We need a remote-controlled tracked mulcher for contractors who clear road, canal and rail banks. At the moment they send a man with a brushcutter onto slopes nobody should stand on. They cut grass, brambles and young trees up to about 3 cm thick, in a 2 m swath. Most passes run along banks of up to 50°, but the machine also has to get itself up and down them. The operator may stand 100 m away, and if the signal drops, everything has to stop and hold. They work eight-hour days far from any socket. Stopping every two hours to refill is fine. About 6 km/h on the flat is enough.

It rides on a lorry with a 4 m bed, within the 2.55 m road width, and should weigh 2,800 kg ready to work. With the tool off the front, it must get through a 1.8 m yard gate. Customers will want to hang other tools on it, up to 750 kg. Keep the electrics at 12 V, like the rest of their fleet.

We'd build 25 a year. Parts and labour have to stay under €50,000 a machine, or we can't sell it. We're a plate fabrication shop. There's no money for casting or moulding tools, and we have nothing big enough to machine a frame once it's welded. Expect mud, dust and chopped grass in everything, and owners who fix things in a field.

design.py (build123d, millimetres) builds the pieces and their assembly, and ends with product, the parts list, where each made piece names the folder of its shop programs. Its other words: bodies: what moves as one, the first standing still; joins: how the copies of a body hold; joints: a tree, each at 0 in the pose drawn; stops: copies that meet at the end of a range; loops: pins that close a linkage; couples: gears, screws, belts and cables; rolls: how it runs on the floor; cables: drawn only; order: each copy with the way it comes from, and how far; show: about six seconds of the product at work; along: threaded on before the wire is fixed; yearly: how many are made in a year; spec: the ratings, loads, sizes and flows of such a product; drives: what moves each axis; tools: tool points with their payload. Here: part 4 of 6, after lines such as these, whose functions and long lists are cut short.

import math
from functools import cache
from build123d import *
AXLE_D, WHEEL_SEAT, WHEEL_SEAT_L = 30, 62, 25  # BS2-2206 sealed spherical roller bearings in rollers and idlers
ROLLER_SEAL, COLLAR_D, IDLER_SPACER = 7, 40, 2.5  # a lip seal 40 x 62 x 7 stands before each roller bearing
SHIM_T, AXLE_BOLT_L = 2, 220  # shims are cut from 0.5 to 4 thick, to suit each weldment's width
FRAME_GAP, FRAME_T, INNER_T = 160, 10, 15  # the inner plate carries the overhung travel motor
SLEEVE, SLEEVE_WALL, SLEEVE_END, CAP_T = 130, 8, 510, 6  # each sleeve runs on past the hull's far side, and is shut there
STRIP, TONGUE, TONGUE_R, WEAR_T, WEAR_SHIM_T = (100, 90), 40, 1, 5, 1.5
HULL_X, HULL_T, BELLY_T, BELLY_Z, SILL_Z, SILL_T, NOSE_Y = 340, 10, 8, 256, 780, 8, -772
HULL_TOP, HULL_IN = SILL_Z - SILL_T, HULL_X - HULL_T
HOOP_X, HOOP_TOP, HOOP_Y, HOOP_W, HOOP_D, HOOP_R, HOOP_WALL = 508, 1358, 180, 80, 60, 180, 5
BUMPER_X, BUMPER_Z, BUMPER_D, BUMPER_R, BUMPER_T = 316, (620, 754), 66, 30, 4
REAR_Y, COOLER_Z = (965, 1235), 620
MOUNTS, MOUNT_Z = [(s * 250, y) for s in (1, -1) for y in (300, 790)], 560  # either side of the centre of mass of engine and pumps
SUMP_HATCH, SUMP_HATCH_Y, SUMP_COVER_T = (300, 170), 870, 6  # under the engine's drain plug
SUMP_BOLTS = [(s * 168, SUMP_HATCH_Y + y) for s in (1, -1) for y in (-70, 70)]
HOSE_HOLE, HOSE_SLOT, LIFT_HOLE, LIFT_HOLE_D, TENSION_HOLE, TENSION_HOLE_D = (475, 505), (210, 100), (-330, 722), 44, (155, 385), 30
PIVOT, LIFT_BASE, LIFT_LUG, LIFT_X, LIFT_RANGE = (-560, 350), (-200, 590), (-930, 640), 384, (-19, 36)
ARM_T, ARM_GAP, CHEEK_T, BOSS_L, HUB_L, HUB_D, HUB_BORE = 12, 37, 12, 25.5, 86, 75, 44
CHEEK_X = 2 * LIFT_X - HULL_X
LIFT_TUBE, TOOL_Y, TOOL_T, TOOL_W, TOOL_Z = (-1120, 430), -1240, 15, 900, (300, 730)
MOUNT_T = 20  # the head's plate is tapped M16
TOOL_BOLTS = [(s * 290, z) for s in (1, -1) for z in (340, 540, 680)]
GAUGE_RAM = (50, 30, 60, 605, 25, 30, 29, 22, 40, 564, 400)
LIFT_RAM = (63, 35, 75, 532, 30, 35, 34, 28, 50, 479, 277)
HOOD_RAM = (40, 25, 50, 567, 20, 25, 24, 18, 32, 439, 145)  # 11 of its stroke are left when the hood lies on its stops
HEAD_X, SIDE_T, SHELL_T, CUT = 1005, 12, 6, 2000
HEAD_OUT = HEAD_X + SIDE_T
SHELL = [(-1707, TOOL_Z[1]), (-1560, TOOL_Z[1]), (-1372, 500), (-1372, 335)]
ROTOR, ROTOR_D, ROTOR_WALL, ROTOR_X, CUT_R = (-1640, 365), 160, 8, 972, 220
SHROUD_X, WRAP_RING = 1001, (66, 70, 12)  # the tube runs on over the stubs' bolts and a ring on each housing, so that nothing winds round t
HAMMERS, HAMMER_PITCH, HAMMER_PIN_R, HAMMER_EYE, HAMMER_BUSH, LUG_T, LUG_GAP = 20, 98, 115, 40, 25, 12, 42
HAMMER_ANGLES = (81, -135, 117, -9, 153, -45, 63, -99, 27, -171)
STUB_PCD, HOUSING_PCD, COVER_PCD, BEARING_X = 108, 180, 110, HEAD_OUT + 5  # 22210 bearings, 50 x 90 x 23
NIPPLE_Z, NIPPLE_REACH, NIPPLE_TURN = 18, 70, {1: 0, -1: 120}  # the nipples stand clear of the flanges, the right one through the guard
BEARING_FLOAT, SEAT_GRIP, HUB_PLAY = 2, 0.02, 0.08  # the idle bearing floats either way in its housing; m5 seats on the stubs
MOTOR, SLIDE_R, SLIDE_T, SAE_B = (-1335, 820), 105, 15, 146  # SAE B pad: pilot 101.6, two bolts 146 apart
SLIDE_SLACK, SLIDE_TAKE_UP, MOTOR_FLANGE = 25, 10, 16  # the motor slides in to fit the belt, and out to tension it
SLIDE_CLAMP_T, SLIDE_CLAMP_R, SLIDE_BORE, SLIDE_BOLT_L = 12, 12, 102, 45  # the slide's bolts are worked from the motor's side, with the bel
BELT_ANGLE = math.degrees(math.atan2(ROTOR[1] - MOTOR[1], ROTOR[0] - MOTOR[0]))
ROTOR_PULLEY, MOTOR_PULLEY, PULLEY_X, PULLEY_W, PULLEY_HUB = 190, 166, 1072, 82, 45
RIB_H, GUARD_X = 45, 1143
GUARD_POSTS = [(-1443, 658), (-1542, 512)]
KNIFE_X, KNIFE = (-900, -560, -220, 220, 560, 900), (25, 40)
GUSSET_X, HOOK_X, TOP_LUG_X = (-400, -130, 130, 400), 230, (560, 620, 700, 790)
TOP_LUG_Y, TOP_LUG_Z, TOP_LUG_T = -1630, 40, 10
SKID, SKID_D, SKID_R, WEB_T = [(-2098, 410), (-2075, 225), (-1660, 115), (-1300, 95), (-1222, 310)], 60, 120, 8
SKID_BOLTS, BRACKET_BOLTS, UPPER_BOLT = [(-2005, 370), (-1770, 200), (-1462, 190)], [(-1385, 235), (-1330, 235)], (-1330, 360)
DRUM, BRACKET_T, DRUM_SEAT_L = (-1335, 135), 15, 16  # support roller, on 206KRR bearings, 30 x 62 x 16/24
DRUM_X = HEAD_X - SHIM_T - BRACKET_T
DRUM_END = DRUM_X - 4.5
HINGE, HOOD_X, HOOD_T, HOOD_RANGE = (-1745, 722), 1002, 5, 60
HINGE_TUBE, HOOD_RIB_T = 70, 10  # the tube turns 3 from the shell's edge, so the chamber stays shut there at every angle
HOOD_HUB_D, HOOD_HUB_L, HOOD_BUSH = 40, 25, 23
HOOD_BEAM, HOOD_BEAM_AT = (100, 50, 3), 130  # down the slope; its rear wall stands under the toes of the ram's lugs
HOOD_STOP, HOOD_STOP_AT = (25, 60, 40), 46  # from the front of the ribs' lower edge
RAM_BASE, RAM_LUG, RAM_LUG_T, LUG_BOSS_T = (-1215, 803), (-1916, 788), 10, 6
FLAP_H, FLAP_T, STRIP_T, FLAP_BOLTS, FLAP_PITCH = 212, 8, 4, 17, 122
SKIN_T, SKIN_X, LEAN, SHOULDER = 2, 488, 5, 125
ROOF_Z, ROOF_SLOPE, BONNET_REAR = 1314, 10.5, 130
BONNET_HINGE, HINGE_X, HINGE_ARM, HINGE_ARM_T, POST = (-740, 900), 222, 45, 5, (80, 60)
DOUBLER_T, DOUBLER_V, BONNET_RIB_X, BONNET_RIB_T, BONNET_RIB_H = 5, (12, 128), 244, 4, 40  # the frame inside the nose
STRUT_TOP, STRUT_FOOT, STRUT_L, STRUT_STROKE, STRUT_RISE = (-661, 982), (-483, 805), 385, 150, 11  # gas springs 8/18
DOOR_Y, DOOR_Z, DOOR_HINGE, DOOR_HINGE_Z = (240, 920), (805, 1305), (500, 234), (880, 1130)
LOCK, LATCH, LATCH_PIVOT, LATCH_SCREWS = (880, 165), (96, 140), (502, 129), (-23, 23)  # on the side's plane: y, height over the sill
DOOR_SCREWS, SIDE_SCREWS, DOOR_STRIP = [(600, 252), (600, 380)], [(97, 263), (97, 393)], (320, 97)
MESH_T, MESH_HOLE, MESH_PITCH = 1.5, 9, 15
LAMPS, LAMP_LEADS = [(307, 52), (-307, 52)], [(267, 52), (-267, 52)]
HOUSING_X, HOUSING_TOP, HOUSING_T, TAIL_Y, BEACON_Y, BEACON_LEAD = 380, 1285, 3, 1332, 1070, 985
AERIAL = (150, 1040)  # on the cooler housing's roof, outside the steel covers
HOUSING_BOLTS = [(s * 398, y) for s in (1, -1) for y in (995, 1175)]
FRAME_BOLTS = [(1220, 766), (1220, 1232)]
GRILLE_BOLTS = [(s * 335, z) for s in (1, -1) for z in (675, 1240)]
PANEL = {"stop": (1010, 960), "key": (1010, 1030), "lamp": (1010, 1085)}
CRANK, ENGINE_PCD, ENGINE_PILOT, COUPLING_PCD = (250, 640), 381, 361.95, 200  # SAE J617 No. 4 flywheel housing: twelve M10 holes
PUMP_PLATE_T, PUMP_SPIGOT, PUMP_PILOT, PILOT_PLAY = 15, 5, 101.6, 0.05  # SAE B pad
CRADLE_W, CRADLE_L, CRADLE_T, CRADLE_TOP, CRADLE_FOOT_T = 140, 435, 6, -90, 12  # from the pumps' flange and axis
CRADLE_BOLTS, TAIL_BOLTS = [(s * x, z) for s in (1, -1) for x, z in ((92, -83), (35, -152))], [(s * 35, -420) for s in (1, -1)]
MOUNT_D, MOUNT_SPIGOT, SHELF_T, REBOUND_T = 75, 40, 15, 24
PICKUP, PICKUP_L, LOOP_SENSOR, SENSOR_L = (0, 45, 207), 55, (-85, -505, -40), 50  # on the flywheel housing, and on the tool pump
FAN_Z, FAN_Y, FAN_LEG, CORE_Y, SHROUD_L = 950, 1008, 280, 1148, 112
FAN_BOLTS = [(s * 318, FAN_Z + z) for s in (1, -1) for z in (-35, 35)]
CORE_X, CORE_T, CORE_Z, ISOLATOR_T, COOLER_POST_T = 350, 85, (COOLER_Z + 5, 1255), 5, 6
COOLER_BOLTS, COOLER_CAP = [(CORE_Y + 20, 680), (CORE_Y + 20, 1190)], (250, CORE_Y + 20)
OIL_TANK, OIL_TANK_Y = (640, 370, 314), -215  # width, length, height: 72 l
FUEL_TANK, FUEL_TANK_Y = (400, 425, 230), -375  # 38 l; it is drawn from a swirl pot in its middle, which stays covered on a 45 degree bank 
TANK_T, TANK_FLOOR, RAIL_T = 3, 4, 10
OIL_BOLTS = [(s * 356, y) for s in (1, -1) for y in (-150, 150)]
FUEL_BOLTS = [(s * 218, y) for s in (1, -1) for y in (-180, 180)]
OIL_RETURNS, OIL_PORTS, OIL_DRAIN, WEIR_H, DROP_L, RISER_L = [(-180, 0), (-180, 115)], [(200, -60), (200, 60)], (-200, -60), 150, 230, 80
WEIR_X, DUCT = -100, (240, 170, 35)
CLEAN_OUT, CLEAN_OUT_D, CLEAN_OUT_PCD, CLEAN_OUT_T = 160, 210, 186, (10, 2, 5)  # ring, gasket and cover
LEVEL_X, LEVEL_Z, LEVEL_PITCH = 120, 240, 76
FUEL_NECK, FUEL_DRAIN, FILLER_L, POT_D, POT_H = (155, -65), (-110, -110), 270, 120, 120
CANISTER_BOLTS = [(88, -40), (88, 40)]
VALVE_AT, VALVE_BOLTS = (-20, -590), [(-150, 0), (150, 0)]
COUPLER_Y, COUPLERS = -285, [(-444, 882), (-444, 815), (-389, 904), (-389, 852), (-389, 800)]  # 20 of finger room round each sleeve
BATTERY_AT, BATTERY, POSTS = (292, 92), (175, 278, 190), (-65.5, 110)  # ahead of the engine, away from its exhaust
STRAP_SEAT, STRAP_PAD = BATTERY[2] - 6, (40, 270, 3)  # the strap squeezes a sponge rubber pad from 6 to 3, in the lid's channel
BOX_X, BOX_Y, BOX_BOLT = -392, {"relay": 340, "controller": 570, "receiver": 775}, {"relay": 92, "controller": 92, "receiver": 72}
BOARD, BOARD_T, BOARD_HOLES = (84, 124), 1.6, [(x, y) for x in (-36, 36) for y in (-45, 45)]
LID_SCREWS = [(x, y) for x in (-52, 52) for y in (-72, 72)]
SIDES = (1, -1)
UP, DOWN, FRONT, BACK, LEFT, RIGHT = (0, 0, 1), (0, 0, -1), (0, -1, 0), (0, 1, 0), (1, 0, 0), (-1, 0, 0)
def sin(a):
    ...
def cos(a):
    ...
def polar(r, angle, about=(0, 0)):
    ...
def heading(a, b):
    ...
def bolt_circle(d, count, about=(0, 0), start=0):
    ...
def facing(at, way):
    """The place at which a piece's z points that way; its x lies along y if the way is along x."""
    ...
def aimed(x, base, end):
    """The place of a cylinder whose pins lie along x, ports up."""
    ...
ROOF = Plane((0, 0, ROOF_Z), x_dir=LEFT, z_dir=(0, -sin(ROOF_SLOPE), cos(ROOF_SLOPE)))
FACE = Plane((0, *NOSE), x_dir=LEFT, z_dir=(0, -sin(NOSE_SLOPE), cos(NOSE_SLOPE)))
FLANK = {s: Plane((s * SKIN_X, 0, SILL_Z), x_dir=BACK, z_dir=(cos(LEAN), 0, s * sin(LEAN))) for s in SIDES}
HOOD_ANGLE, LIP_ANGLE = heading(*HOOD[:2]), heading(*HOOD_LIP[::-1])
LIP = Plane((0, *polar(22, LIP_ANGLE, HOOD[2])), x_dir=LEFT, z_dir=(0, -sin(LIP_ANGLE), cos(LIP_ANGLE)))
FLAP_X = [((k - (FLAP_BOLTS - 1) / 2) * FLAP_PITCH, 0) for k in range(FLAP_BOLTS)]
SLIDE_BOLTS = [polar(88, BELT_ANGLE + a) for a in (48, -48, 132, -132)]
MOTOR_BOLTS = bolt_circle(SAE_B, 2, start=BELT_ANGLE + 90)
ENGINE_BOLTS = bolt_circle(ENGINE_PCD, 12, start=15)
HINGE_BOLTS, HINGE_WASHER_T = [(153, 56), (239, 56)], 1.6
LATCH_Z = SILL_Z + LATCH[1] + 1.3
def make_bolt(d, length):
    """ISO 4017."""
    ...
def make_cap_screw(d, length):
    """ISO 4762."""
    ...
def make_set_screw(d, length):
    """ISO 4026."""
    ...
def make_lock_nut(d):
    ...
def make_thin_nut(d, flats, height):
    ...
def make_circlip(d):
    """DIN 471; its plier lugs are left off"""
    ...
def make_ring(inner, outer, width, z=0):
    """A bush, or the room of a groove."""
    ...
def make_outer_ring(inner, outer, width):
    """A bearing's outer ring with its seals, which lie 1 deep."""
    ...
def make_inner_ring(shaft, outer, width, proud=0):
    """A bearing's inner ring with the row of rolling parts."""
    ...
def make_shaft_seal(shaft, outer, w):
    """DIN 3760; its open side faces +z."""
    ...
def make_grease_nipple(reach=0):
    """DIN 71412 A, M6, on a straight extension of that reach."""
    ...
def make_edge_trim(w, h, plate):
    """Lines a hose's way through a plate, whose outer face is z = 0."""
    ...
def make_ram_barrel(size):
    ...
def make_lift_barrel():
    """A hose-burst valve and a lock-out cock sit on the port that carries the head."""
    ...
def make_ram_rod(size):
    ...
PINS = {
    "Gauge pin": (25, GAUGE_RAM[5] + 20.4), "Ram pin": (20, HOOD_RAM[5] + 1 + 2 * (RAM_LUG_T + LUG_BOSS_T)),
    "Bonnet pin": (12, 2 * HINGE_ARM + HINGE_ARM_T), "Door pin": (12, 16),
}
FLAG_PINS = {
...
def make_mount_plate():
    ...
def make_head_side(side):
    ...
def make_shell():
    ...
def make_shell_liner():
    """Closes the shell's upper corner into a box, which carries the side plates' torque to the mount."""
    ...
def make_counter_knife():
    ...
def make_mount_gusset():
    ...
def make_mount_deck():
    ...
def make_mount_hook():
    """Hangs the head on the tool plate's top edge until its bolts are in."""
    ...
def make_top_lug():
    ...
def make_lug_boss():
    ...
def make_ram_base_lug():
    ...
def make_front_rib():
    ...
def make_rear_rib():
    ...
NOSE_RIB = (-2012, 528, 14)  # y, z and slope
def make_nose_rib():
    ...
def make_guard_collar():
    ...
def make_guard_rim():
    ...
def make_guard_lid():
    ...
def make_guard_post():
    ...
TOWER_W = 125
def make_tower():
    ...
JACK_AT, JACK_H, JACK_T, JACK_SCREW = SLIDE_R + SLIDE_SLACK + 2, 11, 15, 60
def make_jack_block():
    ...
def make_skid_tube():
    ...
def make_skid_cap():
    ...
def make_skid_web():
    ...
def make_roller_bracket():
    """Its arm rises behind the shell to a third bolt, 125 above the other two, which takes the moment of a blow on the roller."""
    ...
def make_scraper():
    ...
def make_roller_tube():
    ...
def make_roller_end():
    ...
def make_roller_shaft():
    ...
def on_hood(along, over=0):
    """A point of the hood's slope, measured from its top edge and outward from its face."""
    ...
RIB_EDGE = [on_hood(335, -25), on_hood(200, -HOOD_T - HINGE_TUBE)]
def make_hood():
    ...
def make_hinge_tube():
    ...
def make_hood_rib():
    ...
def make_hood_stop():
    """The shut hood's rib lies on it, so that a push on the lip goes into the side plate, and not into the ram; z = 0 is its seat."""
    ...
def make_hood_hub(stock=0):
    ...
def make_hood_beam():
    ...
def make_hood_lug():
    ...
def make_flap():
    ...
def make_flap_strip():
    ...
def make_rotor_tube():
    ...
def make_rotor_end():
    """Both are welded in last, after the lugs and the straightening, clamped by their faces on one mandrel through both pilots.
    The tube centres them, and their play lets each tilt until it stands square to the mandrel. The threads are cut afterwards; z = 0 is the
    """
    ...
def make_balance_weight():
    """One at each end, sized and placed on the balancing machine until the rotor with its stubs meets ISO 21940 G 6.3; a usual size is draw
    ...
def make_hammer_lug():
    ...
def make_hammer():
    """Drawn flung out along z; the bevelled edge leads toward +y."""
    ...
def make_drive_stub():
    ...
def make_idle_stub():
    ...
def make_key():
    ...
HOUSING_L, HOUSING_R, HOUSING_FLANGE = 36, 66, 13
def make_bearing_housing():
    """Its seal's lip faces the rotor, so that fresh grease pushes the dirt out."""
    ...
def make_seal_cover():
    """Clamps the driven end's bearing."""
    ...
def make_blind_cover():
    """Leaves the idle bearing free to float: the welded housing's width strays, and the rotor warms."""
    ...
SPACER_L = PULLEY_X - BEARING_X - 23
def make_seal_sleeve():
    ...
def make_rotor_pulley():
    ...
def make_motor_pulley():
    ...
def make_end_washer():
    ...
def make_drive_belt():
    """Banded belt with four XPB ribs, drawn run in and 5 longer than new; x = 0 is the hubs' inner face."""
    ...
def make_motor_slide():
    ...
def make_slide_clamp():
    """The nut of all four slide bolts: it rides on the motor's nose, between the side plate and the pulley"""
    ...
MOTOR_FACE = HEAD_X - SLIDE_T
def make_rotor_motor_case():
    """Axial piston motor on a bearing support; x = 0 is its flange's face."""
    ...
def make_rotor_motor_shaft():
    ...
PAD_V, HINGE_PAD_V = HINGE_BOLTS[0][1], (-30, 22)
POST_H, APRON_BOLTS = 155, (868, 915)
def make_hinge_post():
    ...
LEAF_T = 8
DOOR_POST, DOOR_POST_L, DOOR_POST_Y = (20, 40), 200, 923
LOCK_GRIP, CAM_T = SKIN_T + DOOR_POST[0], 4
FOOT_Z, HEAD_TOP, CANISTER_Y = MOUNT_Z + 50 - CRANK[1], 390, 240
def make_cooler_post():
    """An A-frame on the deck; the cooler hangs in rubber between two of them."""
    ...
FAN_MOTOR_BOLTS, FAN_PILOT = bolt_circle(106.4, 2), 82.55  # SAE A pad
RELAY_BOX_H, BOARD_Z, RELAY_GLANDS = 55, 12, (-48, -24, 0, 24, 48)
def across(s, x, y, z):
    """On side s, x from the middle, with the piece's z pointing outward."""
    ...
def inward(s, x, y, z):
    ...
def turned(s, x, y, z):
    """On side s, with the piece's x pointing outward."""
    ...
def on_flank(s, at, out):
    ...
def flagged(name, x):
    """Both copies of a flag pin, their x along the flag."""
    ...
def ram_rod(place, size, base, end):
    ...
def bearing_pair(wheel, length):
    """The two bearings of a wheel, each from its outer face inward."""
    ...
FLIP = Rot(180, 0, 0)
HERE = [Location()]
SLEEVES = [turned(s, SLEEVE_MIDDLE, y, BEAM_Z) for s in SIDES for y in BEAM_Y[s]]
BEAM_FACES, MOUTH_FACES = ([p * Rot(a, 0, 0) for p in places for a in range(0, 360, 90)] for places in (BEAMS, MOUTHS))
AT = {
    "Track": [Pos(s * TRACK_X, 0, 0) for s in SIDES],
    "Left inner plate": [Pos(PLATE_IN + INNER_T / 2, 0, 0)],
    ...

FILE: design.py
AT |= {  # hull and lift
    "Belly": HERE,
    "Belly cover": [Pos(0, 0, BELLY_Z - BELLY_T)],
    "Belly bolt": [facing((*p, BELLY_Z - BELLY_T - SUMP_COVER_T), DOWN) for p in SUMP_BOLTS],
    "Tank rail": [Pos(s * FUEL_BOLTS[0][0], FUEL_TANK_Y, BELLY_Z) for s in SIDES],
    "Left hull side": [Pos(HULL_X - HULL_T / 2, 0, 0)],
    "Right hull side": [Pos(HULL_T / 2 - HULL_X, 0, 0)],
    "Sleeve": SLEEVES,
    "Sleeve cap": [p * Pos(-(SLEEVE_L + CAP_T) / 2, 0, 0) for p in SLEEVES],
    "Wear strip": [p * Pos(0, 0, SLEEVE_IN - WEAR_SHIM_T) for p in MOUTH_FACES],
    "Strip shim": [p * Pos(0, 0, SLEEVE_IN) for p in MOUTH_FACES],
    "Sleeve nipple": [p * Pos(GREASE_X, 0, SLEEVE / 2) for p in SLEEVES],
    "Nose deck": [Pos(0, 0, HULL_TOP)],
    "Bumper": HERE,
    "Bumper end": [Pos(s * (BUMPER_X + BUMPER_T / 2), 0, 0) for s in SIDES],
    "Left sill": [Pos(0, 0, SILL_Z)],
    "Right sill": [Pos(0, 0, SILL_Z)],
    "Hoop": [Pos(0, HOOP_Y, 0)],
    "Hoop gusset": [turned(s, HULL_X, HOOP_Y, HULL_TOP) for s in SIDES],
    "Engine shelf": [turned(math.copysign(1, x), abs(x), y, MOUNT_Z) for x, y in MOUNTS],
    "Cooler deck": [Pos(0, 0, COOLER_Z)],
    "Cooler post": [Pos(s * (CORE_X + ISOLATOR_T + COOLER_POST_T / 2), 0, 0) for s in SIDES],
    "Hose trim": [across(s, HULL_X, *HOSE_HOLE) for s in SIDES],
    "Lift grommet": [across(s, HULL_X, *LIFT_HOLE) for s in SIDES],
    "Coupler plate": [Pos(0, COUPLER_Y, 0)],
    "Main coupler": [facing((x, COUPLER_Y, z), FRONT) for x, z in COUPLERS[:2]],
    "Main coupler nut": [facing((x, COUPLER_Y + 8, z), BACK) for x, z in COUPLERS[:2]],
    "Small coupler": [facing((x, COUPLER_Y, z), FRONT) for x, z in COUPLERS[2:]],
    "Small coupler nut": [facing((x, COUPLER_Y + 8, z), BACK) for x, z in COUPLERS[2:]],
    "Cheek": [Pos(s * (CHEEK_X + CHEEK_T / 2), 0, 0) for s in SIDES],
    "Cheek web": [Pos(s * LIFT_X, y, z) * Rot(slope, 0, 0) for s in SIDES for y, z, slope in CHEEK_WEBS],
    "Pin boss": [across(s, x, *LIFT_BASE) for s in SIDES for x in (HULL_X + BOSS_L / 2, CHEEK_X - BOSS_L / 2)],
    "Lift arm": [Pos(s * (LIFT_X + u * (ARM_GAP + ARM_T) / 2), 0, 0) for s in SIDES for u in (-1, 1)],
    "Lift hub": [across(s, LIFT_X, *PIVOT) for s in SIDES],
    "Pivot bush": [p for s in SIDES for p in bearing_pair(across(s, LIFT_X, *PIVOT), HUB_L)],
    "Hub nipple": [facing((s * LIFT_X, PIVOT[0] - HUB_D / 2, PIVOT[1]), FRONT) for s in SIDES],
    "Lift tube": [across(1, 0, *LIFT_TUBE)],
    "Tube cap": [across(s, LIFT_TUBE_X, *LIFT_TUBE) for s in SIDES],
    "Tool plate": [Pos(0, TOOL_Y, 0)],
    "Tool bolt": [facing((x, TOOL_Y + TOOL_T, z), BACK) for x, z in TOOL_BOLTS],
    "Pivot pin": flagged("Pivot pin", CHEEK_X + CHEEK_T),
    "Lift base pin": flagged("Lift base pin", CHEEK_X + CHEEK_T),
    "Lift rod pin": flagged("Lift rod pin", LIFT_X + ARM_GAP / 2 + ARM_T),
    "Lift barrel": [aimed(s * LIFT_X, LIFT_BASE, LIFT_LUG) for s in SIDES],
    "Lift rod": [ram_rod(aimed(s * LIFT_X, LIFT_BASE, LIFT_LUG), LIFT_RAM, LIFT_BASE, LIFT_LUG) for s in SIDES],
}

HAMMER_X = [(k - (HAMMERS - 1) / 2) * HAMMER_PITCH for k in range(HAMMERS)]
HAMMER_ROOTS = [Pos(x, *ROTOR) * Rot(a, 0, 0) for x, a in zip(HAMMER_X, [-a for a in HAMMER_ANGLES[::-1]] + list(HAMMER_ANGLES))]
HAMMER_SIDES = [math.copysign(1, x) for x in HAMMER_X]  # the bolts draw out toward the middle, clear of the side plates
HAMMER_PINS = [root * Pos(0, 0, HAMMER_PIN_R) for root in HAMMER_ROOTS]
STUBS = {s: across(s, ROTOR_X, *ROTOR) for s in SIDES}
HOUSINGS = {s: across(s, HEAD_OUT, *ROTOR) * Rot(0, 0, NIPPLE_TURN[s]) for s in SIDES}
ROTOR_BEARINGS = [across(1, BEARING_X + BEARING_FLOAT, *ROTOR), across(-1, BEARING_X, *ROTOR)]
JACK = Plane((JACK_H - HEAD_X, *polar(JACK_AT, BELT_ANGLE, MOTOR)), x_dir=LEFT, z_dir=(0, cos(BELT_ANGLE), sin(BELT_ANGLE))).location
SKID_X, RIB_X, RAM_LUG_X = HEAD_OUT + WEB_T + SKID_D / 2, HEAD_OUT + RIB_H / 2, (HOOD_RAM[5] + 1 + RAM_LUG_T) / 2
SKID_ENDS = [(SKID[0], heading(SKID[1], SKID[0])), (SKID[-1], heading(SKID[-2], SKID[-1]))]
PULLEY_ENDS = [across(-1, PULLEY_X + PULLEY_HUB, *p) for p in (ROTOR, MOTOR)]

AT |= {  # flail head
    "Shell": HERE,
    "Shell liner": HERE,
    "Left head side": [Pos(HEAD_X + SIDE_T / 2, 0, 0)],
    "Right head side": [Pos(-HEAD_X - SIDE_T / 2, 0, 0)],
    "Mount plate": [Pos(0, TOOL_Y - MOUNT_T, 0)],
    "Mount gusset": [Pos(x, 0, 0) for x in GUSSET_X],
    "Mount deck": [Pos(0, 0, TOOL_Z[1])],
    "Mount hook": [Pos(s * HOOK_X, TOOL_Y, TOOL_Z[1]) for s in SIDES],
    "Top lug": [Pos(s * x, TOP_LUG_Y, TOOL_Z[1]) for s in SIDES for x in TOP_LUG_X],
    "Lug boss": [facing((s * (x + u * TOP_LUG_T / 2), TOP_LUG_Y, TOOL_Z[1] + TOP_LUG_Z), (s * u, 0, 0)) for s in SIDES for x, u in zip(TOP_LUG_X, (-1, 1) * 2)],
    "Ram base lug": [Pos(s * RAM_LUG_X, 0, 0) for s in SIDES],
    "Ram boss": [across(s, RAM_LUG_X + RAM_LUG_T / 2, *p) for p in (RAM_BASE, RAM_LUG) for s in SIDES],
    "Front rib": [Pos(s * RIB_X, 0, 0) for s in SIDES],
    "Rear rib": [Pos(RIB_X, 0, 0)],
    "Nose rib": [Pos(s * HEAD_OUT, *NOSE_RIB[:2]) * Rot(NOSE_RIB[2], 0, 0) * Rot(0, 90 - 90 * s, 0) for s in SIDES],
    "Tower": [Pos(TOWER_W / 2 - HEAD_X, 0, 0)],
    "Jack block": [JACK],
    "Jack screw": [JACK * Pos(0, 0, SLIDE_R + JACK_SCREW - JACK_AT)],
    "Jack nut": [JACK * Pos(0, 0, JACK_T)],
    "Guard collar": [Pos(-RIB_X, 0, 0)],
    "Guard post": [across(-1, HEAD_OUT, *p) for p in GUARD_POSTS],
    "Guard rim": [Pos(-(HEAD_OUT + RIB_H + GUARD_X) / 2, 0, 0)],
    "Guard lid": [Pos(-GUARD_X - 1.5, 0, 0)],
    "Guard bolt": [across(-1, GUARD_X + 3, *p) for p in GUARD_POSTS],
    "Counter knife": [Pos(0, SHELL[3][0] - SHELL_T - KNIFE[0] / 2, ROTOR[1])],
    "Knife bolt": [facing((x, SHELL[3][0], ROTOR[1]), BACK) for x in KNIFE_X],
    "Skid web": [Pos(s * (HEAD_OUT + WEB_T / 2), 0, 0) for s in SIDES],
    "Skid tube": [Pos(s * SKID_X, 0, 0) for s in SIDES],
    "Skid cap": [facing((s * SKID_X, *p), (0, cos(a), sin(a))) for s in SIDES for p, a in SKID_ENDS],
    "Skid bolt": [across(s, HEAD_OUT + WEB_T, *p) for s in SIDES for p in SKID_BOLTS],
    "Bracket bolt": [across(s, HEAD_OUT + WEB_T, *p) for s in SIDES for p in BRACKET_BOLTS],
    "Upper bracket bolt": [across(s, HEAD_OUT, *UPPER_BOLT) for s in SIDES],
    "Bracket shim": [inward(s, HEAD_X, *p) for s in SIDES for p in BRACKET_BOLTS + [UPPER_BOLT]],
    "Roller bracket": [Pos(s * (DRUM_X + BRACKET_T / 2), 0, 0) for s in SIDES],
    "Scraper": [Pos(0, -1360, 267)],
    "Roller tube": [across(1, 0, *DRUM)],
    "Roller end": [across(s, DRUM_END, *DRUM) for s in SIDES],
    "Roller shaft": [across(1, 0, *DRUM)],
    "Support bearing outer": bearing_pair(across(1, 0, *DRUM), 2 * DRUM_END),
    "Support bearing inner": bearing_pair(across(1, 0, *DRUM), 2 * DRUM_END),
    "Shaft bolt": [across(s, DRUM_X + BRACKET_T, *DRUM) for s in SIDES],
    "Hood": HERE,
    "Hinge tube": [across(1, 0, *HINGE)],
    "Hood rib": [Pos(s * (HOOD_X - HOOD_RIB_T / 2), 0, 0) for s in SIDES],
    "Hood stop": [Pos(s * (HEAD_X - HOOD_STOP[0] / 2), *RIB_EDGE[0]) * Rot(heading(*RIB_EDGE), 0, 0) * Pos(0, HOOD_STOP_AT, 0) for s in SIDES],
    "Hood hub": [across(s, HOOD_X - HOOD_HUB_L / 2, *HINGE) for s in SIDES],
    "Hood bush": [inward(s, HOOD_X, *HINGE) for s in SIDES],
    "Hood beam": [Pos(0, *on_hood(HOOD_BEAM_AT, -HOOD_T - HOOD_BEAM[1] / 2)) * Rot(HOOD_ANGLE, 0, 0)],
    "Hood lug": [Pos(s * RAM_LUG_X, 0, 0) for s in SIDES],
    "Hood pin": flagged("Hood pin", HEAD_OUT),
    "Ram pin": [across(1, RAM_LUG_X + RAM_LUG_T / 2 + LUG_BOSS_T, *p) for p in (RAM_BASE, RAM_LUG)],
    "Hood barrel": [aimed(0, RAM_BASE, RAM_LUG)],
    "Hood rod": [ram_rod(aimed(0, RAM_BASE, RAM_LUG), HOOD_RAM, RAM_BASE, RAM_LUG)],
    "Flap": [LIP.location],
    "Flap strip": [LIP.location * Pos(0, 0, FLAP_T)],
    "Flap bolt": [LIP.location * Pos(*p, FLAP_T + STRIP_T) for p in FLAP_X],
    "Flap nut": [LIP.location * Pos(*p, -HOOD_T) * FLIP for p in FLAP_X],
    "Rotor tube": [across(1, 0, *ROTOR)],
    "Rotor end": [STUBS[s] for s in SIDES],
    "Hammer lug": [root * Pos(s * (LUG_GAP + LUG_T) / 2, 0, 0) for root in HAMMER_ROOTS for s in SIDES],
    "Balance weight": [Pos(s * (SHROUD_X - 16), *ROTOR) * Rot(s * 90, 0, 0) for s in SIDES],
    "Hammer": HAMMER_PINS,
    "Hammer bush": [pin * across(1, 0, 0, 0) for pin in HAMMER_PINS],
    "Hammer bolt": [pin * across(-s, LUG_GAP / 2 + LUG_T, 0, 0) for s, pin in zip(HAMMER_SIDES, HAMMER_PINS)],
    "Hammer nut": [pin * across(s, LUG_GAP / 2 + LUG_T, 0, 0) for s, pin in zip(HAMMER_SIDES, HAMMER_PINS)],
    "Idle stub": [STUBS[1]],
    "Drive stub": [STUBS[-1]],
    "Stub bolt": [STUBS[s] * Pos(*p, 18) for s in SIDES for p in bolt_circle(STUB_PCD, 6)],
    "Bearing housing": [HOUSINGS[s] for s in SIDES],
    "Housing bolt": [HOUSINGS[s] * Pos(*p, HOUSING_FLANGE) for s in SIDES for p in bolt_circle(HOUSING_PCD, 6)],
    "Grease nipple": [HOUSINGS[s] * facing((0, HOUSING_R, NIPPLE_Z), BACK) for s in SIDES],
    "Shaft seal": [*(HOUSINGS[s] * Pos(0, 0, -3) * FLIP for s in SIDES), HOUSINGS[-1] * Pos(0, 0, HOUSING_L + 9.5) * FLIP],
    "Rotor bearing outer": ROTOR_BEARINGS,
    "Rotor bearing inner": ROTOR_BEARINGS,
    "Stub circlip": [ROTOR_BEARINGS[0] * Pos(0, 0, 23)],
    "Blind cover": [HOUSINGS[1] * Pos(0, 0, HOUSING_L)],
    "Seal cover": [HOUSINGS[-1] * Pos(0, 0, HOUSING_L)],
    "Cover bolt": [HOUSINGS[s] * Pos(*p, HOUSING_L + 10) for s in SIDES for p in bolt_circle(COVER_PCD, 4, start=45)],
    "Seal sleeve": [across(-1, PULLEY_X - SPACER_L / 2, *ROTOR)],
    "Key": [STUBS[-1]],
    "Rotor pulley": [across(-1, PULLEY_X, *ROTOR)],
    "Motor pulley": [across(-1, PULLEY_X, *MOTOR)],
    "End washer": PULLEY_ENDS,
    "Pulley bolt": [p * Pos(0, 0, 8) for p in PULLEY_ENDS],
    "Drive belt": [Pos(-PULLEY_X, 0, 0)],
    "Motor slide": [Pos(-HEAD_X, *MOTOR)],
    "Slide clamp": [Pos(-HEAD_OUT - SLIDE_CLAMP_T, *MOTOR)],
    "Slide washer": [inward(-1, MOTOR_FACE, MOTOR[0] + u, MOTOR[1] + v) for u, v in SLIDE_BOLTS],
    "Slide bolt": [inward(-1, MOTOR_FACE - 2.5, MOTOR[0] + u, MOTOR[1] + v) for u, v in SLIDE_BOLTS],
    "Rotor motor case": [Pos(-MOTOR_FACE, *MOTOR)],
    "Rotor motor shaft": [Pos(-MOTOR_FACE, *MOTOR)],
    "Rotor motor bolt": [inward(-1, MOTOR_FACE - MOTOR_FLANGE, MOTOR[0] + u, MOTOR[1] + v) for u, v in MOTOR_BOLTS],
}

LOCKS = [on_flank(s, LOCK, SKIN_T) for s in SIDES]
LATCHES = [Pos(s * LATCH_PIVOT[0], LATCH_PIVOT[1], LATCH_Z) for s in SIDES]
LAMP_AT = [ROOF.location * Pos(*p, SKIN_T) for p in LAMPS]
PANEL_AT = {name: across(-1, HOUSING_X, *p) for name, p in PANEL.items()}
STRUT_X, STRUT_SHUT = HINGE_X + HINGE_ARM + HINGE_ARM_T / 2, math.dist(STRUT_TOP, STRUT_FOOT)
STRUTS = [Plane((s * STRUT_X, *STRUT_TOP), x_dir=(0, *polar(1, heading(STRUT_TOP, STRUT_FOOT))), z_dir=(s, 0, 0)).location for s in SIDES]
STRUT_ENDS = [p * Pos(x, 0, 0) for p in STRUTS for x in (0, STRUT_SHUT)]
BEACON = Pos(0, BEACON_Y, HOUSING_TOP)

AT |= {  # covers
    "Hinge post": [Pos(s * HINGE_X, NOSE_Y + POST[1] / 2, HULL_TOP) for s in SIDES],
    "Apron": HERE,
    "Apron bolt": [facing((s * HINGE_X, NOSE_Y - 3, z), FRONT) for s in SIDES for z in APRON_BOLTS],
    "Bonnet": HERE,
    "Bonnet nose": HERE,
    "Bonnet bow": [Pos(0, BONNET_REAR - 12, 0)],
    "Roof mesh": [ROOF.location * Pos(0, 0, -MESH_T)],
    "Nose mesh": [FACE.location * Pos(0, 0, -MESH_T)],
    "Cheek mesh": [FACE.location * Pos(0, 0, -MESH_T), FACE.location * Rot(0, 180, 0)],
    "Hinge doubler": [FACE.location],
    "Bonnet rib": [Pos(s * BONNET_RIB_X, 0, 0) for s in SIDES],
    "Left mesh": [FLANK[1].location * Pos(0, 0, -MESH_T)],
    "Right mesh": [FLANK[-1].location],
    "Door mesh": [FLANK[1].location * Pos(0, 0, -MESH_T), FLANK[-1].location],
    "Hinge pad": [FACE.location * Pos(0, PAD_V, -4 - DOUBLER_T) * Rot(0, 90 - 90 * s, 0) for s in SIDES],
    "Hinge arm": [Pos(s * (HINGE_X + u * HINGE_ARM), 0, 0) for s in SIDES for u in SIDES],
    "Hinge bolt": [FACE.location * Pos(s * x, v, SKIN_T + HINGE_WASHER_T) for s in SIDES for x, v in HINGE_BOLTS],
    "Hinge washer": [FACE.location * Pos(s * x, v, SKIN_T) for s in SIDES for x, v in HINGE_BOLTS],
    "Bonnet pin": [across(s, STRUT_X, *BONNET_HINGE) for s in SIDES],
    "Strut lug": [Pos(s * (HINGE_X + HINGE_ARM), 0, 0) for s in SIDES],
    "Strut tube": STRUTS,
    "Strut rod": [p * Pos(STRUT_SHUT - STRUT_L, 0, 0) for p in STRUTS],
    "Strut stud": STRUT_ENDS,
    "Strut nut": [p * Pos(0, 0, -HINGE_ARM_T) * FLIP for p in STRUT_ENDS],
    "Latch base": LATCHES,
    "Latch strap": LATCHES,
    "Latch screw": [facing((s * LATCH_PIVOT[0], HOOP_Y - HOOP_W / 2 - 3, LATCH_Z + z), FRONT) for s in SIDES for z in LATCH_SCREWS],
    "Latch keeper": [on_flank(s, LATCH, SKIN_T) for s in SIDES],
    "Keeper nut": [on_flank(s, LATCH, -MESH_T) * FLIP for s in SIDES],
    "Bonnet screw": [on_flank(s, p, SKIN_T) for s in SIDES for p in SIDE_SCREWS],
    "Bonnet nut": [on_flank(s, p, -MESH_T) * FLIP for s in SIDES for p in SIDE_SCREWS],
    "Work lamp": LAMP_AT,
    "Lamp lens": LAMP_AT,
    "Lamp grommet": [ROOF.location * Pos(*p, SKIN_T) for p in LAMP_LEADS],
    "Lamp nut": [p * Pos(0, 0, -SKIN_T) * FLIP for p in LAMP_AT],
    "Left door": HERE,
    "Right door": HERE,
    "Door bow": [turned(s, 0, DOOR_Y[0] + 45, 0) for s in SIDES],
    "Door screw": [on_flank(s, p, SKIN_T) for s in SIDES for p in DOOR_SCREWS],
    "Door nut": [on_flank(s, p, -MESH_T) * FLIP for s in SIDES for p in DOOR_SCREWS],
    "Door strip": [on_flank(s, DOOR_STRIP, SKIN_T) for s in SIDES],
    **{name: [Pos(s * DOOR_HINGE[0], DOOR_HINGE[1], z + LEAF_T * (s < 0)) * Rot(0, 90 - 90 * s, 0) for s in SIDES]
        for name, z in zip(("Lower leaf", "Upper leaf"), DOOR_HINGE_Z)},
    "Door lug": [Pos(s * DOOR_HINGE[0], DOOR_HINGE[1], z) for s in SIDES for z in DOOR_HINGE_Z],
    "Door pin": [Pos(s * DOOR_HINGE[0], DOOR_HINGE[1], z + LEAF_T + PIN_FLOAT / 2) for s in SIDES for z in DOOR_HINGE_Z],
    "Door post": [turned(s, SKIN_X - DOOR_POST[0] / 2 / cos(LEAN), DOOR_POST_Y, SILL_Z) * Rot(0, -LEAN, 0) for s in SIDES],
    "Lock barrel": LOCKS,
    "Lock plug": LOCKS,
    "Lock cam": LOCKS,
    "Lock nut": [p * Pos(0, 0, -SKIN_T) * FLIP for p in LOCKS],
    "Cam screw": [p * Pos(0, 0, -LOCK_GRIP - CAM_T) * FLIP for p in LOCKS],
    "Cooler housing": HERE,
    "Cooler housing bolt": [Pos(*p, COOLER_Z + HOUSING_T) for p in HOUSING_BOLTS],
    "Tail band": HERE,
    "Tail plate": [Pos(0, TAIL_Y, 0)],
    "Band strap": [Pos(0, 0, z) * Rot(0, 90 - 90 * s, 0) for s in SIDES for _, z in FRAME_BOLTS],
    "Band bolt": [across(s, HOUSING_X + 2 * HOUSING_T, *p) for s in SIDES for p in FRAME_BOLTS],
    "Band nut": [inward(s, HOUSING_X - HOUSING_T, *p) for s in SIDES for p in FRAME_BOLTS],
    "Grille": [Pos(0, TAIL_Y + 2, 0)],
    "Grille bolt": [facing((x, TAIL_Y + 2, z), BACK) for x, z in GRILLE_BOLTS],
    "Grille nut": [facing((x, TAIL_Y - HOUSING_T, z), FRONT) for x, z in GRILLE_BOLTS],
    "Beacon base": [BEACON],
    "Beacon lens": [BEACON],
    "Beacon grommet": [Pos(0, BEACON_LEAD, HOUSING_TOP)],
    "Beacon nut": [BEACON * Pos(0, 0, -HOUSING_T) * FLIP],
    "Aerial": [Pos(*AERIAL, HOUSING_TOP)],
    "Aerial nut": [Pos(*AERIAL, HOUSING_TOP - HOUSING_T) * FLIP],
    "Stop button": [PANEL_AT["stop"]],
    "Stop head": [PANEL_AT["stop"]],
    "Key switch": [PANEL_AT["key"]],
    "Switch key": [PANEL_AT["key"]],
    "Pilot lamp": [PANEL_AT["lamp"]],
    "Pilot lens": [PANEL_AT["lamp"]],
    "Panel nut": [p * Pos(0, 0, -HOUSING_T) * FLIP for p in PANEL_AT.values()],
}

ENGINE, PUMP, FAN = Pos(0, *CRANK), Pos(0, CRANK[0] - PUMP_PLATE_T, CRANK[1]), Pos(0, FAN_Y, FAN_Z)
ON_ENGINE = ENGINE * Pos(0, CANISTER_Y, HEAD_TOP)
OIL, FUEL = Pos(0, OIL_TANK_Y, SILL_Z + TANK_FLOOR), Pos(0, FUEL_TANK_Y, BELLY_Z + RAIL_T + TANK_FLOOR)
ON_LID = [OIL * Pos(0, 0, OIL_TANK[2] + sum(CLEAN_OUT_T[:k])) for k in range(4)]
LEVEL, FUEL_BOSS = OIL * facing((LEVEL_X, -OIL_TANK[1] / 2, LEVEL_Z), FRONT), FUEL * Pos(*FUEL_DRAIN, -TANK_FLOOR) * FLIP
NECKS = [
    ON_LID[3] * Pos(0, 0, RISER_L), *(OIL * Pos(*p, OIL_TANK[2]) for p in OIL_RETURNS), *(OIL * Pos(*p, -TANK_FLOOR) * FLIP for p in OIL_PORTS + [OIL_DRAIN]),
    FUEL * Pos(*FUEL_NECK, FUEL_TANK[2] + FILLER_L), FUEL * Pos(0, 0, FUEL_TANK[2]),
]
ON_NECK = [neck * Pos(0, 0, 20) for neck in NECKS]
ON_TRAY = Pos(*BATTERY_AT, SILL_Z) * Rot(0, 0, -90)
BOXES = {name: Pos(BOX_X, y, SILL_Z) for name, y in BOX_Y.items()}

AT |= {  # engine bay
    "Engine mount": [Pos(*p, MOUNT_Z) for p in MOUNTS],
    "Rebound pad": [Pos(*p, MOUNT_Z - SHELF_T) * FLIP for p in MOUNTS],
    "Lower mount nut": [Pos(*p, MOUNT_Z - SHELF_T - REBOUND_T) * FLIP for p in MOUNTS],
    "Upper mount nut": [Pos(*p, CRANK[1] + FOOT_Z + 14) for p in MOUNTS],
    "Engine": [ENGINE],
    "Crankshaft": [ENGINE],
    "Coupling": [ENGINE],
    "Coupling bolt": [ENGINE * facing((x, 15, z), FRONT) for x, z in bolt_circle(COUPLING_PCD, 4)],
    "Pump plate": [ENGINE],
    "Pump plate bolt": [PUMP * facing((x, 0, z), FRONT) for x, z in ENGINE_BOLTS],
    "Pump case": [PUMP],
    "Pump shaft": [PUMP],
    "Speed pickup": [ENGINE * Pos(PICKUP)],
    "Pressure sensor": [PUMP * facing(LOOP_SENSOR, RIGHT)],
    "Pump bolt": [PUMP * facing((x, -14, 0), FRONT) for x, _ in bolt_circle(SAE_B, 2)],
    "Cradle foot": [PUMP],
    "Cradle": [PUMP],
    "Cradle bolt": [PUMP * facing((x, -CRADLE_FOOT_T, z), FRONT) for x, z in CRADLE_BOLTS],
    "Tail bolt": [PUMP * facing((*p, CRADLE_TOP - CRADLE_T), DOWN) for p in TAIL_BOLTS],
    "Silencer": [ON_ENGINE],
    "Air cleaner": [ON_ENGINE],
    "Canister bolt": [ON_ENGINE * Pos(s * x, y, 8) for s in SIDES for x, y in CANISTER_BOLTS],
    "Cooler": HERE,
    "Isolator": [across(s, CORE_X + ISOLATOR_T + COOLER_POST_T, *p) * half for s in SIDES for p in COOLER_BOLTS
        for half in (Pos(), Pos(0, 0, -COOLER_POST_T) * Rot(180, 0, 0))],
    "Cooler seal": [Pos(0, CORE_Y + 47, 0)],
    "Cooler bolt": [across(s, CORE_X + 2 * ISOLATOR_T + COOLER_POST_T, *p) for s in SIDES for p in COOLER_BOLTS],
    "Fan bracket": HERE,
    "Fan guard": [Pos(0, CORE_Y - SHROUD_L - 2, FAN_Z)],
    "Fan bracket bolt": [facing((x, CORE_Y - 6, z), FRONT) for x, z in FAN_BOLTS],
    "Fan motor case": [FAN],
    "Fan motor shaft": [FAN],
    "Fan motor bolt": [FAN * facing((x, -12, 0), FRONT) for x, _ in FAN_MOTOR_BOLTS],
    "Fan motor nut": [FAN * facing((x, 6, 0), BACK) for x, _ in FAN_MOTOR_BOLTS],
    "Fan": [FAN],
    "Fan bolt": [FAN * facing((0, 75, 0), BACK)],
    "Oil tank floor": [OIL * Pos(0, 0, -TANK_FLOOR)],
    "Oil tank wrap": [OIL],
    "Oil tank end": [OIL * Pos(s * (OIL_TANK[0] - TANK_T) / 2, 0, 0) for s in SIDES],
    "Oil tank baffle": [OIL * Pos(WEIR_X, 0, 0)],
    "Suction duct": [OIL],
    "Duct end": [OIL * Pos(DUCT[0], 0, 0)],
    "Drop pipe": [OIL * Pos(*p, OIL_TANK[2] - TANK_T - DROP_L / 2) for p in OIL_RETURNS],
    "Clean-out ring": [ON_LID[0]],
    "Clean-out gasket": [ON_LID[1]],
    "Clean-out cover": [ON_LID[2]],
    "Clean-out bolt": [ON_LID[3] * Pos(*p, 0) for p in bolt_circle(CLEAN_OUT_PCD, 6)],
    "Riser": [ON_LID[3] * Pos(0, 0, RISER_L / 2)],
    "Level gauge": [LEVEL],
    "Level gauge nut": [LEVEL * Pos(0, s * LEVEL_PITCH / 2, -TANK_T) * FLIP for s in SIDES],
    "Oil tank bolt": [OIL * Pos(*p, 0) for p in OIL_BOLTS],
    "Fuel tank floor": [FUEL * Pos(0, 0, -TANK_FLOOR)],
    "Fuel tank wrap": [FUEL],
    "Fuel tank end": [FUEL * Pos(s * (FUEL_TANK[0] - TANK_T) / 2, 0, 0) for s in SIDES],
    "Swirl pot": [FUEL * Pos(0, 0, POT_H / 2)],
    "Drain boss": [FUEL_BOSS],
    "Drain plug": [FUEL_BOSS * Pos(0, 0, 12)],
    "Fuel tank bolt": [FUEL * Pos(*p, 0) for p in FUEL_BOLTS],
    "Filler tube": [FUEL * Pos(*FUEL_NECK, FUEL_TANK[2] + FILLER_L / 2)],
    "Tank neck": NECKS,
    "Filler cap": [ON_NECK[0]],
    "Fuel cap": [ON_NECK[6]],
    "Return filter": [ON_NECK[1]],
    "Drain head": [ON_NECK[2]],
    "Suction fitting": ON_NECK[3:5],
    "Drain cock": [ON_NECK[5]],
    "Fuel pick-up": [ON_NECK[7]],
    "Valve block": [Pos(*VALVE_AT, HULL_TOP)],
    "Valve bolt": [Pos(VALVE_AT[0] + x, VALVE_AT[1] + y, HULL_TOP + 12) for x, y in VALVE_BOLTS],
    "Battery": [ON_TRAY],
    "Battery strap": [ON_TRAY],
    "Strap pad": [ON_TRAY * Pos(0, 0, STRAP_SEAT)],
    "Fuse clamp": [ON_TRAY * Pos(POSTS[0], -POSTS[1], BATTERY[2] - 1)],
    "Earth clamp": [ON_TRAY * Pos(*POSTS, BATTERY[2] - 1)],
    "Strap bolt": [Pos(*p, SILL_Z + 3) for p in BATTERY_BOLTS],
    "Controller": [BOXES["controller"]],
    "Receiver": [BOXES["receiver"]],
    "Relay box": [BOXES["relay"]],
    "Box bolt": [Pos(*p, SILL_Z + 5) for p in BOX_BOLTS],
    "Stop board": [BOXES["relay"] * Pos(0, 0, BOARD_Z)],
    "Board screw": [BOXES["relay"] * Pos(*p, BOARD_Z + BOARD_T) for p in BOARD_HOLES],
    "Relay lid": [BOXES["relay"] * Pos(0, 0, RELAY_BOX_H)],
    "Lid screw": [BOXES["relay"] * Pos(*p, RELAY_BOX_H + 4) for p in LID_SCREWS],
}
AT |= {name + " clip": [p * clip_on(name) for p in AT[name]] for name in PINS}
AT["Pin flag"] = [p for name in FLAG_PINS for p in AT[name]]
AT["Flag bolt"] = [p * Pos(FLAG_L, 0, FLAG_T) for p in AT["Pin flag"]]


def copies(name, piece):
    return [place * piece for place in AT[name]]


if __name__ == "__main__":
    assembly = Compound(children=[
        *copies("Track", make_track()),  # Track
        *copies("Left inner plate", make_inner_plate(1)),  # Left inner plate
        *copies("Right inner plate", make_inner_plate(-1)),  # Right inner plate
        *copies("Outer plate", make_outer_plate()),  # Outer plate
        *copies("Beam", make_beam()),  # Beam
        *copies("Tail pad", make_tail_pad()),  # Tail pad
        *copies("Tail shim", make_tail_shim()),  # Tail shim
        *copies("Thrust wall", make_thrust_wall()),  # Thrust wall
        *copies("Frame wall", make_frame_wall()),  # Frame wall
        *copies("Guide stay", make_guide_stay()),  # Guide stay
        *copies("Motor rib", make_motor_rib()),  # Motor rib
        *copies("Motor web", make_motor_web()),  # Motor web
        *copies("Guide lug", make_guide_lug()),  # Guide lug
        *copies("Front deck", make_front_deck()),  # Front deck
        *copies("Rear deck", make_rear_deck()),  # Rear deck
        *copies("Fork rail", make_fork_rail()),  # Fork rail
        *copies("Rod lug", make_rod_lug()),  # Rod lug
        *copies("Hose shield", make_hose_shield()),  # Hose shield
        *copies("Ring strap", make_ring_strap()),  # Ring strap
        *copies("Lifting ring", make_lifting_ring()),  # Lifting ring
        *copies("Hatch", make_hatch()),  # Hatch
        *copies("Hatch bolt", make_bolt(8, 12)),  # Hatch bolt
        *copies("Fork arm", make_fork_arm()),  # Fork arm
        *copies("Fork yoke", make_fork_yoke()),  # Fork yoke
        *copies("Tensioner barrel", make_tensioner_barrel()),  # Tensioner barrel
        *copies("Tensioner rod", make_tensioner_rod()),  # Tensioner rod
        *copies("Tensioner bolt", make_bolt(16, 45)),  # Tensioner bolt
        *copies("Yoke bolt", make_bolt(16, 55)),  # Yoke bolt
        *copies("Accumulator", make_accumulator()),  # Accumulator
        *copies("Accumulator bolt", make_bolt(10, 30)),  # Accumulator bolt
        *copies("Idler hub", make_idler_hub()),  # Idler hub
        *copies("Idler disc", make_idler_disc()),  # Idler disc
        *copies("Idler axle", make_idler_axle()),  # Idler axle
        *copies("Axle set screw", make_set_screw(8, 25)),  # Axle set screw
        *copies("Idler bearing outer", make_outer_ring(40, WHEEL_SEAT, WHEEL_SEAT_L)),  # Idler bearing outer
        *copies("Idler bearing inner", make_inner_ring(AXLE_D, 40, WHEEL_SEAT_L)),  # Idler bearing inner
        *copies("Idler spacer", make_ring(AXLE_D + 0.1, 42, IDLER_SPACER)),  # Idler spacer
        *copies("Tension grommet", make_edge_trim(TENSION_HOLE_D, TENSION_HOLE_D, INNER_T)),  # Tension grommet
        *copies("Track roller", make_track_roller()),  # Track roller
        *copies("Roller axle", make_roller_axle()),  # Roller axle
        *copies("Bearing spacer", make_bearing_spacer()),  # Bearing spacer
        *copies("Roller bearing outer", make_outer_ring(40, WHEEL_SEAT, WHEEL_SEAT_L)),  # Roller bearing outer
        *copies("Roller bearing inner", make_inner_ring(AXLE_D, 40, WHEEL_SEAT_L)),  # Roller bearing inner
        *copies("Axle collar", make_axle_collar()),  # Axle collar
        *copies("Roller seal", make_shaft_seal(COLLAR_D, WHEEL_SEAT, ROLLER_SEAL)),  # Roller seal
        *copies("Axle shim", make_shim()),  # Axle shim
        *copies("Outer axle bolt", make_bolt(16, AXLE_BOLT_L)),  # Outer axle bolt
        *copies("Top axle bolt", make_bolt(16, AXLE_BOLT_L)),  # Top axle bolt
        *copies("Axle nut", make_lock_nut(16)),  # Axle nut
        *copies("Track guide", make_track_guide()),  # Track guide
        *copies("Guide bolt", make_bolt(12, 30)),  # Guide bolt
        *copies("Travel motor case", make_travel_motor_case()),  # Travel motor case
        *copies("Travel motor drum", make_travel_motor_drum()),  # Travel motor drum
        *copies("Travel motor bolt", make_bolt(16, 35)),  # Travel motor bolt
        *copies("Sprocket", make_sprocket()),  # Sprocket
        *copies("Sprocket screw", make_cap_screw(12, 45)),  # Sprocket screw
        *copies("Gauge barrel", make_ram_barrel(GAUGE_RAM)),  # Gauge barrel
        *copies("Gauge rod", make_ram_rod(GAUGE_RAM)),  # Gauge rod
        *copies("Gauge pin", make_pin("Gauge pin")),  # Gauge pin
        *copies("Gauge pin clip", make_circlip(25)),  # Gauge pin clip
        *copies("Base lug", make_base_lug()),  # Base lug
        *copies("Strip keeper", make_strip_keeper()),  # Strip keeper
        *copies("Pad spacer", make_pad_spacer()),  # Pad spacer
        *copies("Mouth nipple", make_grease_nipple()),  # Mouth nipple
        *copies("Beam wiper", make_beam_wiper()),  # Beam wiper
        *copies("Pad clamp", make_pad_clamp()),  # Pad clamp
        *copies("Pad bolt", make_bolt(8, 40)),  # Pad bolt
        *copies("Belly", make_belly()),  # Belly
        *copies("Belly cover", make_belly_cover()),  # Belly cover
        *copies("Belly bolt", make_bolt(8, 16)),  # Belly bolt
        *copies("Tank rail", make_tank_rail()),  # Tank rail
        *copies("Left hull side", make_hull_side(1)),  # Left hull side
        *copies("Right hull side", make_hull_side(-1)),  # Right hull side
        *copies("Sleeve", make_sleeve()),  # Sleeve
        *copies("Sleeve cap", make_sleeve_cap()),  # Sleeve cap
        *copies("Wear strip", make_wear_strip()),  # Wear strip
        *copies("Strip shim", make_strip_shim()),  # Strip shim
        *copies("Sleeve nipple", make_grease_nipple()),  # Sleeve nipple
        *copies("Nose deck", make_nose_deck()),  # Nose deck
        *copies("Bumper", make_bumper()),  # Bumper
        *copies("Bumper end", make_bumper_end()),  # Bumper end
        *copies("Left sill", make_sill(1)),  # Left sill
        *copies("Right sill", make_sill(-1)),  # Right sill
        *copies("Hoop", make_hoop()),  # Hoop
        *copies("Hoop gusset", make_hoop_gusset()),  # Hoop gusset
        *copies("Engine shelf", make_engine_shelf()),  # Engine shelf
        *copies("Cooler deck", make_cooler_deck()),  # Cooler deck
        *copies("Cooler post", make_cooler_post()),  # Cooler post
        *copies("Hose trim", make_edge_trim(*HOSE_SLOT, HULL_T)),  # Hose trim
        *copies("Lift grommet", make_edge_trim(LIFT_HOLE_D, LIFT_HOLE_D, HULL_T)),  # Lift grommet
        *copies("Coupler plate", make_coupler_plate()),  # Coupler plate
        *copies("Main coupler", make_coupler(44, 190, 27)),  # Main coupler
        *copies("Main coupler nut", make_thin_nut(27, 41, 13.5)),  # Main coupler nut
        *copies("Small coupler", make_coupler(30, 120, 18)),  # Small coupler
        *copies("Small coupler nut", make_thin_nut(18, 24, 7)),  # Small coupler nut
        *copies("Cheek", make_cheek()),  # Cheek
        *copies("Cheek web", make_cheek_web()),  # Cheek web
        *copies("Pin boss", make_pin_boss()),  # Pin boss
        *copies("Lift arm", make_lift_arm()),  # Lift arm
        *copies("Lift hub", make_lift_hub()),  # Lift hub
        *copies("Pivot bush", make_ring(40, HUB_BORE - 0.05, 40)),  # Pivot bush
        *copies("Hub nipple", make_grease_nipple()),  # Hub nipple
        *copies("Lift tube", make_lift_tube()),  # Lift tube
        *copies("Tube cap", make_tube_cap()),  # Tube cap
        *copies("Tool plate", make_tool_plate()),  # Tool plate
        *copies("Tool bolt", make_bolt(16, 35)),  # Tool bolt
        *copies("Pivot pin", make_flag_pin("Pivot pin")),  # Pivot pin
        *copies("Lift base pin", make_flag_pin("Lift base pin")),  # Lift base pin
        *copies("Lift rod pin", make_flag_pin("Lift rod pin")),  # Lift rod pin
        *copies("Pin flag", make_pin_flag()),  # Pin flag
        *copies("Flag bolt", make_bolt(8, 20)),  # Flag bolt
        *copies("Lift barrel", make_lift_barrel()),  # Lift barrel
        *copies("Lift rod", make_ram_rod(LIFT_RAM)),  # Lift rod
        *copies("Shell", make_shell()),  # Shell
        *copies("Shell liner", make_shell_liner()),  # Shell liner
        *copies("Left head side", make_head_side(1)),  # Left head side
        *copies("Right head side", make_head_side(-1)),  # Right head side
        *copies("Mount plate", make_mount_plate()),  # Mount plate
        *copies("Mount gusset", make_mount_gusset()),  # Mount gusset
        *copies("Mount deck", make_mount_deck()),  # Mount deck
        *copies("Mount hook", make_mount_hook()),  # Mount hook
        *copies("Top lug", make_top_lug()),  # Top lug
        *copies("Lug boss", make_lug_boss()),  # Lug boss
        *copies("Ram base lug", make_ram_base_lug()),  # Ram base lug
        *copies("Ram boss", make_lug_boss()),  # Ram boss
        *copies("Front rib", make_front_rib()),  # Front rib
        *copies("Rear rib", make_rear_rib()),  # Rear rib
        *copies("Nose rib", make_nose_rib()),  # Nose rib
        *copies("Tower", make_tower()),  # Tower
        *copies("Jack block", make_jack_block()),  # Jack block
        *copies("Jack screw", make_bolt(12, JACK_SCREW)),  # Jack screw
        *copies("Jack nut", make_thin_nut(12, 18, 6)),  # Jack nut
        *copies("Guard collar", make_guard_collar()),  # Guard collar
        *copies("Guard post", make_guard_post()),  # Guard post
        *copies("Guard rim", make_guard_rim()),  # Guard rim
        *copies("Guard lid", make_guard_lid()),  # Guard lid
        *copies("Guard bolt", make_bolt(10, 20)),  # Guard bolt
        *copies("Counter knife", make_counter_knife()),  # Counter knife
        *copies("Knife bolt", make_bolt(12, 30)),  # Knife bolt
        *copies("Skid web", make_skid_web()),  # Skid web
        *copies("Skid tube", make_skid_tube()),  # Skid tube
        *copies("Skid cap", make_skid_cap()),  # Skid cap
        *copies("Skid bolt", make_bolt(12, 20)),  # Skid bolt
        *copies("Bracket bolt", make_bolt(16, 40)),  # Bracket bolt
        *copies("Upper bracket bolt", make_bolt(16, 30)),  # Upper bracket bolt
        *copies("Bracket shim", make_shim()),  # Bracket shim
        *copies("Roller bracket", make_roller_bracket()),  # Roller bracket
        *copies("Scraper", make_scraper()),  # Scraper
        *copies("Roller tube", make_roller_tube()),  # Roller tube
        *copies("Roller end", make_roller_end()),  # Roller end
        *copies("Roller shaft", make_roller_shaft()),  # Roller shaft
        *copies("Support bearing outer", make_outer_ring(40, WHEEL_SEAT, DRUM_SEAT_L)),  # Support bearing outer
        *copies("Support bearing inner", make_inner_ring(AXLE_D, 40, DRUM_SEAT_L, 4)),  # Support bearing inner
        *copies("Shaft bolt", make_bolt(16, 35)),  # Shaft bolt
        *copies("Hood", make_hood()),  # Hood
        *copies("Hinge tube", make_hinge_tube()),  # Hinge tube
        *copies("Hood rib", make_hood_rib()),  # Hood rib
        *copies("Hood stop", make_hood_stop()),  # Hood stop
        *copies("Hood hub", make_hood_hub()),  # Hood hub
        *copies("Hood bush", make_ring(20, HOOD_BUSH + 0.05, HOOD_HUB_L)),  # Hood bush
        *copies("Hood beam", make_hood_beam()),  # Hood beam
        *copies("Hood lug", make_hood_lug()),  # Hood lug
        *copies("Hood pin", make_flag_pin("Hood pin")),  # Hood pin
        *copies("Ram pin", make_pin("Ram pin")),  # Ram pin
        *copies("Ram pin clip", make_circlip(20)),  # Ram pin clip
        *copies("Hood barrel", make_ram_barrel(HOOD_RAM)),  # Hood barrel
        *copies("Hood rod", make_ram_rod(HOOD_RAM)),  # Hood rod
        *copies("Flap", make_flap()),  # Flap
        *copies("Flap strip", make_flap_strip()),  # Flap strip
        *copies("Flap bolt", make_bolt(8, 30)),  # Flap bolt
        *copies("Flap nut", make_lock_nut(8)),  # Flap nut
        *copies("Rotor tube", make_rotor_tube()),  # Rotor tube
        *copies("Rotor end", make_rotor_end()),  # Rotor end
        *copies("Hammer lug", make_hammer_lug()),  # Hammer lug
        *copies("Balance weight", make_balance_weight()),  # Balance weight
        *copies("Hammer", make_hammer()),  # Hammer
        *copies("Hammer bush", make_ring(16.4, HAMMER_BUSH, LUG_GAP, -LUG_GAP / 2)),  # Hammer bush
        *copies("Hammer bolt", make_bolt(16, 90)),  # Hammer bolt
        *copies("Hammer nut", make_lock_nut(16)),  # Hammer nut
        *copies("Idle stub", make_idle_stub()),  # Idle stub
        *copies("Drive stub", make_drive_stub()),  # Drive stub
        *copies("Stub bolt", make_bolt(12, 40)),  # Stub bolt
        *copies("Bearing housing", make_bearing_housing()),  # Bearing housing
        *copies("Housing bolt", make_bolt(12, 25)),  # Housing bolt
        *copies("Grease nipple", make_grease_nipple(NIPPLE_REACH)),  # Grease nipple
        *copies("Shaft seal", make_shaft_seal(60, 80, 8)),  # Shaft seal
        *copies("Rotor bearing outer", make_outer_ring(62, 90, 23)),  # Rotor bearing outer
        *copies("Rotor bearing inner", make_inner_ring(50, 62, 23)),  # Rotor bearing inner
        *copies("Stub circlip", make_circlip(50)),  # Stub circlip
        *copies("Blind cover", make_blind_cover()),  # Blind cover
        *copies("Seal cover", make_seal_cover()),  # Seal cover
        *copies("Cover bolt", make_bolt(8, 25)),  # Cover bolt
        *copies("Seal sleeve", make_seal_sleeve()),  # Seal sleeve
        *copies("Key", make_key()),  # Key
        *copies("Rotor pulley", make_rotor_pulley()),  # Rotor pulley
        *copies("Motor pulley", make_motor_pulley()),  # Motor pulley
        *copies("End washer", make_end_washer()),  # End washer
        *copies("Pulley bolt", make_bolt(16, 35)),  # Pulley bolt
        *copies("Drive belt", make_drive_belt()),  # Drive belt
        *copies("Motor slide", make_motor_slide()),  # Motor slide
        *copies("Slide clamp", make_slide_clamp()),  # Slide clamp
        *copies("Slide washer", make_ring(13, 24, 2.5)),  # Slide washer
        *copies("Slide bolt", make_bolt(12, SLIDE_BOLT_L)),  # Slide bolt
        *copies("Rotor motor case", make_rotor_motor_case()),  # Rotor motor case
        *copies("Rotor motor shaft", make_rotor_motor_shaft()),  # Rotor motor shaft
        *copies("Rotor motor bolt", make_bolt(12, 30)),  # Rotor motor bolt
        *copies("Hinge post", make_hinge_post()),  # Hinge post
